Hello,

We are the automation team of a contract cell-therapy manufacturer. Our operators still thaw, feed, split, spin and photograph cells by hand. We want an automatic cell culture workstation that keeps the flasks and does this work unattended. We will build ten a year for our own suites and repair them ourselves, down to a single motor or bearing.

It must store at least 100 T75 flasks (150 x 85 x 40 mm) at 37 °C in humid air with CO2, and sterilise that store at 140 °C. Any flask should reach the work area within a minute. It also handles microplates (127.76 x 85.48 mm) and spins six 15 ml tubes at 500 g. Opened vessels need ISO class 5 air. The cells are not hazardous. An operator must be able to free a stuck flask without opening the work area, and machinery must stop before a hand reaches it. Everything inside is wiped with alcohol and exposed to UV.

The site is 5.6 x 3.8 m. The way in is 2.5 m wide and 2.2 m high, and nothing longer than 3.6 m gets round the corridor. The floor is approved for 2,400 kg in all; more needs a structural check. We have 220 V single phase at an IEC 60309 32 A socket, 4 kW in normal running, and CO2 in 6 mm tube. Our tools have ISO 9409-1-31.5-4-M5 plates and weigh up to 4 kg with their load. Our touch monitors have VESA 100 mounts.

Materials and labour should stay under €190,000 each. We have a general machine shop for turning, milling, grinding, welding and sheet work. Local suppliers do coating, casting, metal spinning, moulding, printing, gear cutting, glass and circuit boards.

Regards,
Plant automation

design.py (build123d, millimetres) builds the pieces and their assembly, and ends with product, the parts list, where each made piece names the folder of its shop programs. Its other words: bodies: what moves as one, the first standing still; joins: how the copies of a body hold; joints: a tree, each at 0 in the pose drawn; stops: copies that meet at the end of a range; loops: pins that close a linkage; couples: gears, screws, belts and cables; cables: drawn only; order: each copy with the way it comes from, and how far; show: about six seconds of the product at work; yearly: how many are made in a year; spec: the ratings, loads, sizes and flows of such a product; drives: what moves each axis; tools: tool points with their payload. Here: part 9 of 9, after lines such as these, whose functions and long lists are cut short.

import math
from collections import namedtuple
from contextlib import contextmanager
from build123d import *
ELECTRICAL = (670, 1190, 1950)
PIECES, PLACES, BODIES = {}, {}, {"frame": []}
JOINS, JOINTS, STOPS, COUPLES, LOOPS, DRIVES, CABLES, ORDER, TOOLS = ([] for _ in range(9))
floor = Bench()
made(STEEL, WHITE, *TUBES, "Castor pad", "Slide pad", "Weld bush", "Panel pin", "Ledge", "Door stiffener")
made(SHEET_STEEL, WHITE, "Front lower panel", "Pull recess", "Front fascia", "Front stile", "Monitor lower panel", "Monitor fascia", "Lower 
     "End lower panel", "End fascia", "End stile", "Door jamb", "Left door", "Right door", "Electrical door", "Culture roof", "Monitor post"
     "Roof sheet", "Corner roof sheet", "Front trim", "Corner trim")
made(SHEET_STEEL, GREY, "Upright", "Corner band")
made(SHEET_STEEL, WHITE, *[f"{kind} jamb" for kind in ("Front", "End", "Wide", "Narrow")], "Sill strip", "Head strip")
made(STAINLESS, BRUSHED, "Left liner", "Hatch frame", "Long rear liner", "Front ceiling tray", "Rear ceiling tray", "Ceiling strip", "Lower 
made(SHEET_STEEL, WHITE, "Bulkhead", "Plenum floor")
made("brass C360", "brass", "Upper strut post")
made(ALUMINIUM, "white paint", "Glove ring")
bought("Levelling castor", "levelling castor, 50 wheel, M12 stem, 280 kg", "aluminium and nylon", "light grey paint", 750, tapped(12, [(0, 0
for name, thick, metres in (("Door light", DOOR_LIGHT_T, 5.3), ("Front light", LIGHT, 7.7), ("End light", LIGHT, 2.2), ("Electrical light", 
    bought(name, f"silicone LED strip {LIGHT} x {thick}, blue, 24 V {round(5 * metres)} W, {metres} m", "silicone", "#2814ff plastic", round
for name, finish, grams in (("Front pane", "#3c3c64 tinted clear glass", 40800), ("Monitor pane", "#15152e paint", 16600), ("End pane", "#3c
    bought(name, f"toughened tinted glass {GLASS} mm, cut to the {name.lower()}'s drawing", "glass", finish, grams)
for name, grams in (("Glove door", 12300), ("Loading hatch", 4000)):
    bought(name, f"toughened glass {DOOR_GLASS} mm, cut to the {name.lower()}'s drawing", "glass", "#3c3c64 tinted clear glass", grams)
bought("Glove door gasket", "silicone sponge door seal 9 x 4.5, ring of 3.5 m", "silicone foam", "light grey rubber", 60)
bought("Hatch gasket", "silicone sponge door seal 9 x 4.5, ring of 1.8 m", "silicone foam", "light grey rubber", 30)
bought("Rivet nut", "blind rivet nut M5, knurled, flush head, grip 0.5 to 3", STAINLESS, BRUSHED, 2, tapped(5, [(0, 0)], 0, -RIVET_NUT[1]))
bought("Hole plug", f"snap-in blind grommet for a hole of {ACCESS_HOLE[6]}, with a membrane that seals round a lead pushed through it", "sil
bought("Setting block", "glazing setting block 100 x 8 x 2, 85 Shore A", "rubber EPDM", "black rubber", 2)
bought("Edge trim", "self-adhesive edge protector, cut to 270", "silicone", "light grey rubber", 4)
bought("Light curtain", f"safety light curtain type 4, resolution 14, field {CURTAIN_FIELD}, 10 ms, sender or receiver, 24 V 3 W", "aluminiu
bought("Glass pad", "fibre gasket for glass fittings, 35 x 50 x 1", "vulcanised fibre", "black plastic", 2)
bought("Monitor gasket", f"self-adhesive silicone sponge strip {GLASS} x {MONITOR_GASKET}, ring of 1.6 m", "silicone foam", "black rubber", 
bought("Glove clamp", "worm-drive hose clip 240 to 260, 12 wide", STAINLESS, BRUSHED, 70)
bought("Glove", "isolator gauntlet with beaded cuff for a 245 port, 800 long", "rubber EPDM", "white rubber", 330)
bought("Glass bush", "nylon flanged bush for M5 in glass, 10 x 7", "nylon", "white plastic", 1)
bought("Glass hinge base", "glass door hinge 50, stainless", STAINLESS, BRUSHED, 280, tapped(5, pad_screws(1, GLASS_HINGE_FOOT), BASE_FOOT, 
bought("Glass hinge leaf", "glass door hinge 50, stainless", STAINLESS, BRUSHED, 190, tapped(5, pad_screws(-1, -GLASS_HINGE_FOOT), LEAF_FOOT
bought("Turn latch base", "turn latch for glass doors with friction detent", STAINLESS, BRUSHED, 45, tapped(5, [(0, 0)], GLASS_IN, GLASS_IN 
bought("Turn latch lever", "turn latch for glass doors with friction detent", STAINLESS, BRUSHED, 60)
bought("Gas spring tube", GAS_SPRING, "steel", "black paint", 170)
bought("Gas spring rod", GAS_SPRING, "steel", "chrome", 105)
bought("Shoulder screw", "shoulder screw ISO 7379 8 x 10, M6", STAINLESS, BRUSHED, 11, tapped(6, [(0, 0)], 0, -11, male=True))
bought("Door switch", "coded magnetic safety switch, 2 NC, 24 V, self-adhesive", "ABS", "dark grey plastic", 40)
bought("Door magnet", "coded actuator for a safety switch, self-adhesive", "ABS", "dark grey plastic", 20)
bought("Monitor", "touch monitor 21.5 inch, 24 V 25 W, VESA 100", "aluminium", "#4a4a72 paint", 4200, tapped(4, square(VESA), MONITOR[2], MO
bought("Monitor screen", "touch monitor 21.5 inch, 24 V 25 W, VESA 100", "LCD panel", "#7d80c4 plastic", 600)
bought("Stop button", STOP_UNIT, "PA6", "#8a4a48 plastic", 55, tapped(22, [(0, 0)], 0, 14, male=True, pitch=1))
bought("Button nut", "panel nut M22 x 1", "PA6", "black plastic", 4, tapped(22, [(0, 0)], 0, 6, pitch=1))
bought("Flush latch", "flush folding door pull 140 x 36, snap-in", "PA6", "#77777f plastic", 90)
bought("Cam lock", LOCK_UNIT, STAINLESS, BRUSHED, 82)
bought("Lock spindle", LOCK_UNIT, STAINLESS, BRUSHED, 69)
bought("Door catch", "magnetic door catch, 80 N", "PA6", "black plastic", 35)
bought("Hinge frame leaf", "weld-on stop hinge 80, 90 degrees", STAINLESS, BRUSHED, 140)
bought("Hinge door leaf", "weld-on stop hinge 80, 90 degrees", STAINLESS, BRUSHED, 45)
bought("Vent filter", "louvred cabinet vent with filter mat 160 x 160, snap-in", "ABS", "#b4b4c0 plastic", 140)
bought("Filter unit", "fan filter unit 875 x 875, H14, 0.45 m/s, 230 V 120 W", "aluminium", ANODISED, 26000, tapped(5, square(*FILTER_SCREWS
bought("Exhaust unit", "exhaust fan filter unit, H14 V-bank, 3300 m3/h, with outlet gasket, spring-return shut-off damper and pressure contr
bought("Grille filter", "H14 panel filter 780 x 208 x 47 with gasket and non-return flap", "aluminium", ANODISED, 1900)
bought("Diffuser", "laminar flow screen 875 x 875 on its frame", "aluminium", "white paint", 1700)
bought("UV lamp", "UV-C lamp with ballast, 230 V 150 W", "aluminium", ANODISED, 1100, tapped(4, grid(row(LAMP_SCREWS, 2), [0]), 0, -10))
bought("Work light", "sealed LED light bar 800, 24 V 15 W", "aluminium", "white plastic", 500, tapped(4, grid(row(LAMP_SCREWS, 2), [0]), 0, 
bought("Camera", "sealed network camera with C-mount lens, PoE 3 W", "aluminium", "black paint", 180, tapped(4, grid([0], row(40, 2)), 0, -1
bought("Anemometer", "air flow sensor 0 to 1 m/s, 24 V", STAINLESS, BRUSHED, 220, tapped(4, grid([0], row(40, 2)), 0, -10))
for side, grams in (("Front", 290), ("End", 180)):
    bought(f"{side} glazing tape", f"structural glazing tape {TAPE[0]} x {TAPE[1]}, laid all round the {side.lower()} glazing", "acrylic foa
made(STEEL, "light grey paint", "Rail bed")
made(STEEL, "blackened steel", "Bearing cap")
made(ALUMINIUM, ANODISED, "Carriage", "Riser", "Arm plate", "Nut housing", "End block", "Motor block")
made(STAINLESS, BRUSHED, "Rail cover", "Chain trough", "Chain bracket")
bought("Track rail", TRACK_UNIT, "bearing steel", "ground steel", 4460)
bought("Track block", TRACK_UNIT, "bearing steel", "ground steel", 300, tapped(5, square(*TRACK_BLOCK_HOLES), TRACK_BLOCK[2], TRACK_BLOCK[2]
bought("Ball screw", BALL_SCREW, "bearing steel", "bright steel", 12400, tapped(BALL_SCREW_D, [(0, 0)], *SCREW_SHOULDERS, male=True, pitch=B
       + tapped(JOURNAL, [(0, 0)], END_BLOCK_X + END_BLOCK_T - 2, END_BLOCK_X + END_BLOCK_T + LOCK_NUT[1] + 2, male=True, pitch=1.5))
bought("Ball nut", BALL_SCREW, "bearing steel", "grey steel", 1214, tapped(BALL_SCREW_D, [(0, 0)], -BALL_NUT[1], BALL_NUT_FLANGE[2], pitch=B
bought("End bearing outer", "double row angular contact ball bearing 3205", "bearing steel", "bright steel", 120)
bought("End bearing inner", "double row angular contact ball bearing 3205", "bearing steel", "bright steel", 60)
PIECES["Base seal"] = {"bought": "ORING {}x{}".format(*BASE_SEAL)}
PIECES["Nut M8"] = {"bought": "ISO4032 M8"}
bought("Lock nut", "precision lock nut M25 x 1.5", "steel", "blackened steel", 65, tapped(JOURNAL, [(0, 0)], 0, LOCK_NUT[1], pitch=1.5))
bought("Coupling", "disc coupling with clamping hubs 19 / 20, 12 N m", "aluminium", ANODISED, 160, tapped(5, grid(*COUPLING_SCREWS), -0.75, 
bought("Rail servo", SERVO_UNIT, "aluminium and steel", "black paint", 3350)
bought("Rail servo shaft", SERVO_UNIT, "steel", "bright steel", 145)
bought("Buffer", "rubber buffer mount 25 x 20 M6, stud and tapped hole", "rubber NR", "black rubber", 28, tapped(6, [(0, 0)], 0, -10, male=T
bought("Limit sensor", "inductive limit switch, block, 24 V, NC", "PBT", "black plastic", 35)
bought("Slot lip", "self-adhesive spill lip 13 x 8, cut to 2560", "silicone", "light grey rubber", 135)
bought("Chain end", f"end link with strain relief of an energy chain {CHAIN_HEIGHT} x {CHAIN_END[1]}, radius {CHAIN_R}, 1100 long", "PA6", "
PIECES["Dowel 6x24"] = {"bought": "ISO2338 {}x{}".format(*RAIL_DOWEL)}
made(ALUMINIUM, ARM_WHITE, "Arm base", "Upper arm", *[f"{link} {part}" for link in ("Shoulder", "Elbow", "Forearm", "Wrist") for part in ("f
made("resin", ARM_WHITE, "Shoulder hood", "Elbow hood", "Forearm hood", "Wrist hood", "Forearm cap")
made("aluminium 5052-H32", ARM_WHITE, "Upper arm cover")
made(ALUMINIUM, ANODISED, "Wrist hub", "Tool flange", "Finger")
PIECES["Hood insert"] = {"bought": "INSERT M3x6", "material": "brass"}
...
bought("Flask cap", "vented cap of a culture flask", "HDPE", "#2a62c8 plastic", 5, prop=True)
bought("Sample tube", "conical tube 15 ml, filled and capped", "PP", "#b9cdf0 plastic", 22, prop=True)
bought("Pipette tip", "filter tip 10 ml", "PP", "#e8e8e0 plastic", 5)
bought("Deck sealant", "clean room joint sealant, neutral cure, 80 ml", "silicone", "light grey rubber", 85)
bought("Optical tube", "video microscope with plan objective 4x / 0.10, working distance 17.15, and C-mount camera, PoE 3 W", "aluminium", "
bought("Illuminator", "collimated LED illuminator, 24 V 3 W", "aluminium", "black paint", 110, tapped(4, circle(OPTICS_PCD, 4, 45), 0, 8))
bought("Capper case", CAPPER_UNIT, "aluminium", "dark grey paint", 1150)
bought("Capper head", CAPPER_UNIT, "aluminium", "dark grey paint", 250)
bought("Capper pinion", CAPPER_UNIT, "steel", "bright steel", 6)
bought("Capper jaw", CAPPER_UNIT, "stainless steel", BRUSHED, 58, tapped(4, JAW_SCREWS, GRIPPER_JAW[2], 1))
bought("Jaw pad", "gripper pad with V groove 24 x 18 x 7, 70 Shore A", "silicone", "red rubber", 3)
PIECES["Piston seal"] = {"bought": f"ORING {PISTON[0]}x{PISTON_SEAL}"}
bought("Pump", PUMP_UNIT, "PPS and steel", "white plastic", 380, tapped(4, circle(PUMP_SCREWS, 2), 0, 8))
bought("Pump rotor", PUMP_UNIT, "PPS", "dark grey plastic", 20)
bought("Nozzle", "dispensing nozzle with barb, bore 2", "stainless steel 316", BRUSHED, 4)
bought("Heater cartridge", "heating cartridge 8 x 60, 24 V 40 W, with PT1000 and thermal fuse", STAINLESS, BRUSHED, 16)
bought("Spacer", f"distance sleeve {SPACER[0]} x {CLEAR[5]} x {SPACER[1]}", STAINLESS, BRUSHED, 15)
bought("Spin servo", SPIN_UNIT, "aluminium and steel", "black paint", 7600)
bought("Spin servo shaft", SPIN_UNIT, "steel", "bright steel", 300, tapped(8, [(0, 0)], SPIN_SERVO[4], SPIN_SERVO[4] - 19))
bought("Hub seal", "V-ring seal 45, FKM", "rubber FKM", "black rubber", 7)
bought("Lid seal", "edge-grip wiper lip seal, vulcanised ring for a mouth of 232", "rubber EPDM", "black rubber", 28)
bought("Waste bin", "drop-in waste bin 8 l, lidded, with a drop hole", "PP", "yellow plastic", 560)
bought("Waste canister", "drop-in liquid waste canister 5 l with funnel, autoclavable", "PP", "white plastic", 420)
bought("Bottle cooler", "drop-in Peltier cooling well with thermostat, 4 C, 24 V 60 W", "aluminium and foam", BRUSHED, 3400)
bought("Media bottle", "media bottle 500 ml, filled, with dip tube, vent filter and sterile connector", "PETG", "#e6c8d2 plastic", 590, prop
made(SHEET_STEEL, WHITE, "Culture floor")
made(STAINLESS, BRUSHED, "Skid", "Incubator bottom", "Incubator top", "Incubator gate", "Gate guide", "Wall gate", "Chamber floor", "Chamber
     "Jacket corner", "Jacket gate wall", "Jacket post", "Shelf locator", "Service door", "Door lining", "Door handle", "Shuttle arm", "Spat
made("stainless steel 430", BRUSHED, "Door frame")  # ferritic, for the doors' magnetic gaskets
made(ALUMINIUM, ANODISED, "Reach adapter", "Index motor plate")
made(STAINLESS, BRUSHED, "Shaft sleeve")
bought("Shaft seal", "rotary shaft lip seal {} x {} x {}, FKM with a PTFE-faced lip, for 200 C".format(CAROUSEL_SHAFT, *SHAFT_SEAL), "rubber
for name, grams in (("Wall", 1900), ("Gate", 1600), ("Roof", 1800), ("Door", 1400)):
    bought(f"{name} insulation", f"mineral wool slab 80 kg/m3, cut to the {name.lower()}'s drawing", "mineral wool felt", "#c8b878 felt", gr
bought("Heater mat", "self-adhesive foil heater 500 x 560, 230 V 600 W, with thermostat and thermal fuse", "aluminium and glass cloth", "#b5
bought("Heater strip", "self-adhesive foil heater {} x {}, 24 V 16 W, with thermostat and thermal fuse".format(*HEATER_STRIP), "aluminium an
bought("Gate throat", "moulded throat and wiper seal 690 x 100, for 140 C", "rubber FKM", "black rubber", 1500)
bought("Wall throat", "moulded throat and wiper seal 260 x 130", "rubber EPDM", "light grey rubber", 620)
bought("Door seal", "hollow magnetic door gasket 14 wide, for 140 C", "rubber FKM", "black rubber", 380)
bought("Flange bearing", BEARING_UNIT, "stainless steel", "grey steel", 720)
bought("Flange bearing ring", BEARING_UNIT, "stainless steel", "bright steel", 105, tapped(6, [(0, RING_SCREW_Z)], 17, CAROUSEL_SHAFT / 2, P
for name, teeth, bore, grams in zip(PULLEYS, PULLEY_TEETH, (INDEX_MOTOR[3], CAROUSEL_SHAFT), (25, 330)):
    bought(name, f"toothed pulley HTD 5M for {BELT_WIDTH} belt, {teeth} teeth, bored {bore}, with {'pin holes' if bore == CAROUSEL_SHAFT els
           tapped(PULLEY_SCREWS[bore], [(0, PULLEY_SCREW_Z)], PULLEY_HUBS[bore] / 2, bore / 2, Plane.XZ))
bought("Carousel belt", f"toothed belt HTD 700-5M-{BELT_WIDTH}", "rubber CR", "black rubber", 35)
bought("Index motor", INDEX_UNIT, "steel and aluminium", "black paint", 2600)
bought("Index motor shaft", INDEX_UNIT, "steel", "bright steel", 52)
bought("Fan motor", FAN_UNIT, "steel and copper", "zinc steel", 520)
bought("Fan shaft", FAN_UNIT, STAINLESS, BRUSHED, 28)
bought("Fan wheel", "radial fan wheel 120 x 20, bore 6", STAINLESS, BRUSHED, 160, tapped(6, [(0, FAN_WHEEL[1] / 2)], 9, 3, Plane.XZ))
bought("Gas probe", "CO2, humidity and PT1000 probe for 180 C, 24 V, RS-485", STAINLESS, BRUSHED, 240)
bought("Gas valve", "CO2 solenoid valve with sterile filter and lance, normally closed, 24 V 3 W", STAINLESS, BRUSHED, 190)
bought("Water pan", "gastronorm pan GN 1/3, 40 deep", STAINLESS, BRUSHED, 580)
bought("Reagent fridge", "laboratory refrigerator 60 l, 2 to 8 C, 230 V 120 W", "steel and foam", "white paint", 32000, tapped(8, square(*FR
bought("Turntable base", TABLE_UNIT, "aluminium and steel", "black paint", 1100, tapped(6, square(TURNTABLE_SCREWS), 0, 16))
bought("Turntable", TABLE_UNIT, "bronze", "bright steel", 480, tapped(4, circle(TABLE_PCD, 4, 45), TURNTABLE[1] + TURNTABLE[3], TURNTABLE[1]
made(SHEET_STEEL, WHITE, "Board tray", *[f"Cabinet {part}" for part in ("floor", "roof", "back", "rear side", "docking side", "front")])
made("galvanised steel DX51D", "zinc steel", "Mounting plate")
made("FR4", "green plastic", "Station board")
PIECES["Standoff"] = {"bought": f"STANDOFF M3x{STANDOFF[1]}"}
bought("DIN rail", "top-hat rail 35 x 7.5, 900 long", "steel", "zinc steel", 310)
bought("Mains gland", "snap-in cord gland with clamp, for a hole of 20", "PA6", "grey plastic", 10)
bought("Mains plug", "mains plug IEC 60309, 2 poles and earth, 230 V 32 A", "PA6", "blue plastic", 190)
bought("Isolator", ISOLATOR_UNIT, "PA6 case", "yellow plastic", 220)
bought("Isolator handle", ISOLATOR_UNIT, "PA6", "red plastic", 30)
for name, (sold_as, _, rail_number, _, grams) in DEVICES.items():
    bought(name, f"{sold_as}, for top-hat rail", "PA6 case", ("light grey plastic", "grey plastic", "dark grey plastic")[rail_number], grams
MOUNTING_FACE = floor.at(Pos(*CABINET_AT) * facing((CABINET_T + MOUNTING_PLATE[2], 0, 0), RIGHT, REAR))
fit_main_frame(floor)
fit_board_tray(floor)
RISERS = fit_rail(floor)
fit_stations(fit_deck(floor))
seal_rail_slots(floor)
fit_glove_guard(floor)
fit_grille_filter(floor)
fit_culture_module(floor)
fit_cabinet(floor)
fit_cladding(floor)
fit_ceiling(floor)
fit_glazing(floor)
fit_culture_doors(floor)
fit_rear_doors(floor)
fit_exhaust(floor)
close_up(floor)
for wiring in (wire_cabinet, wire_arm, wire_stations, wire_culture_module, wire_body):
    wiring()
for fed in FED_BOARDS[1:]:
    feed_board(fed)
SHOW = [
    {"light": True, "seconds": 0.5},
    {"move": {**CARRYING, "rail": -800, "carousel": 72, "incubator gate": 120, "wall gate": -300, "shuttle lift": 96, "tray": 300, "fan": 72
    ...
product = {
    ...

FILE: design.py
    "pieces": PIECES,
    "bodies": BODIES,
    "joins": JOINS,
    "joints": JOINTS,
    "stops": STOPS,
    "loops": LOOPS,
    "couples": COUPLES,
    "drives": DRIVES,
    "tools": TOOLS,
    # Supply: 220 V, 18 A (30 A at most), through the plug, the isolator in the cabinet's wall and the filter to four 13 A breakers.
    #   Earth: the cabinet, its doors, both frames and the incubator have a screw and a wire each; 230 V units have an earth core.
    #   Breaker 1: control supply, 24 V 40 A, and from it through the fused terminals: PLC, computer, monitor, lights, bottle cooler, and the heaters of gate, door and door frame (8 A).
    #     The boards' bus (16 A) leaves the supply by a wire of its own, passes both mains contactors, and is split at three terminals with 10 A fuses: boards 1 and 2, 3 and 4, 5 and 6.
    #   Breaker 2: six filter units (3.3 A), two exhaust units (4.1 A), incubator fan and fridge (0.7 A). Breaker 3: heater relay and both mats (5.5 A), each with its thermal fuse.
    #   Breaker 4: two contactors in series: both servo amplifiers (6 A), the arm supply (4.8 A), which gives 48 V through a 16 A breaker, and the third contactor, for the UV lamps (2 A).
    #   The PLC closes that one only for a decontamination cycle, when all cultures are in the incubator and both gates are shut.
    # Drives: rail servo on amplifier 1, centrifuge on amplifier 2, each with brake and encoder by one hybrid cable; limit and imbalance sensors go to their amplifiers.
    #   J1 to J6, with their brakes and encoders, have a ring drive each; one harness runs from the arm controller through them to the gripper.
    #   Board 1: tray, centrifuge lid, pipette traverse, warmer, lower end light. Board 2: three pumps, front light. Board 3: capper lift and head, pipette lift, plunger.
    #   Board 4: stage x and y, focus, illuminator, vessel clamp. Board 5: shuttle lift, turn and reach, door light. Board 6: carousel and both gates.
    #   A stepper's lead carries its phases, its brake and its RS-485 encoder. The cameras go to the computer.
    #   The PLC has the boards' RS-485, the gas valve, the probe, the carousel's home sensor, the anemometer and the upper lights. The centrifuge runs only under its shut lid, which opens only at standstill.
    # Stop: four buttons, seven door switches and the light curtain behind the gloves open the safety relay (stop category 1); the PLC has no part in it.
    #   At once: a two-channel lead to each amplifier and to the arm controller starts their safe stop 1, and both mains contactors drop, with the UV lamps and, on their third poles, the boards' bus.
    #   Curtain 10 ms, relay 15, drive 10, and braking at peak torque (rail 45, J1 65) make 0.10 s. Braking feeds the drives, so it needs no mains.
    #   After 0.1 s: the same leads open safe torque off, two contactors in series cut the arm's 48 V, and the brakes close. The centrifuge runs down under its lid. Fans, heat and gas stay on.
    "cables": CABLES,
    "order": ORDER,
    "show": SHOW,
    "spec": {"grams": 2400000, "volts": 220, "watts": 4000, "size": [None, None, ELECTRICAL[2]], "mates": [["Monitor-1", "VESA 100"], ["Tool flange-1", "PCD 31.5"]]},
}
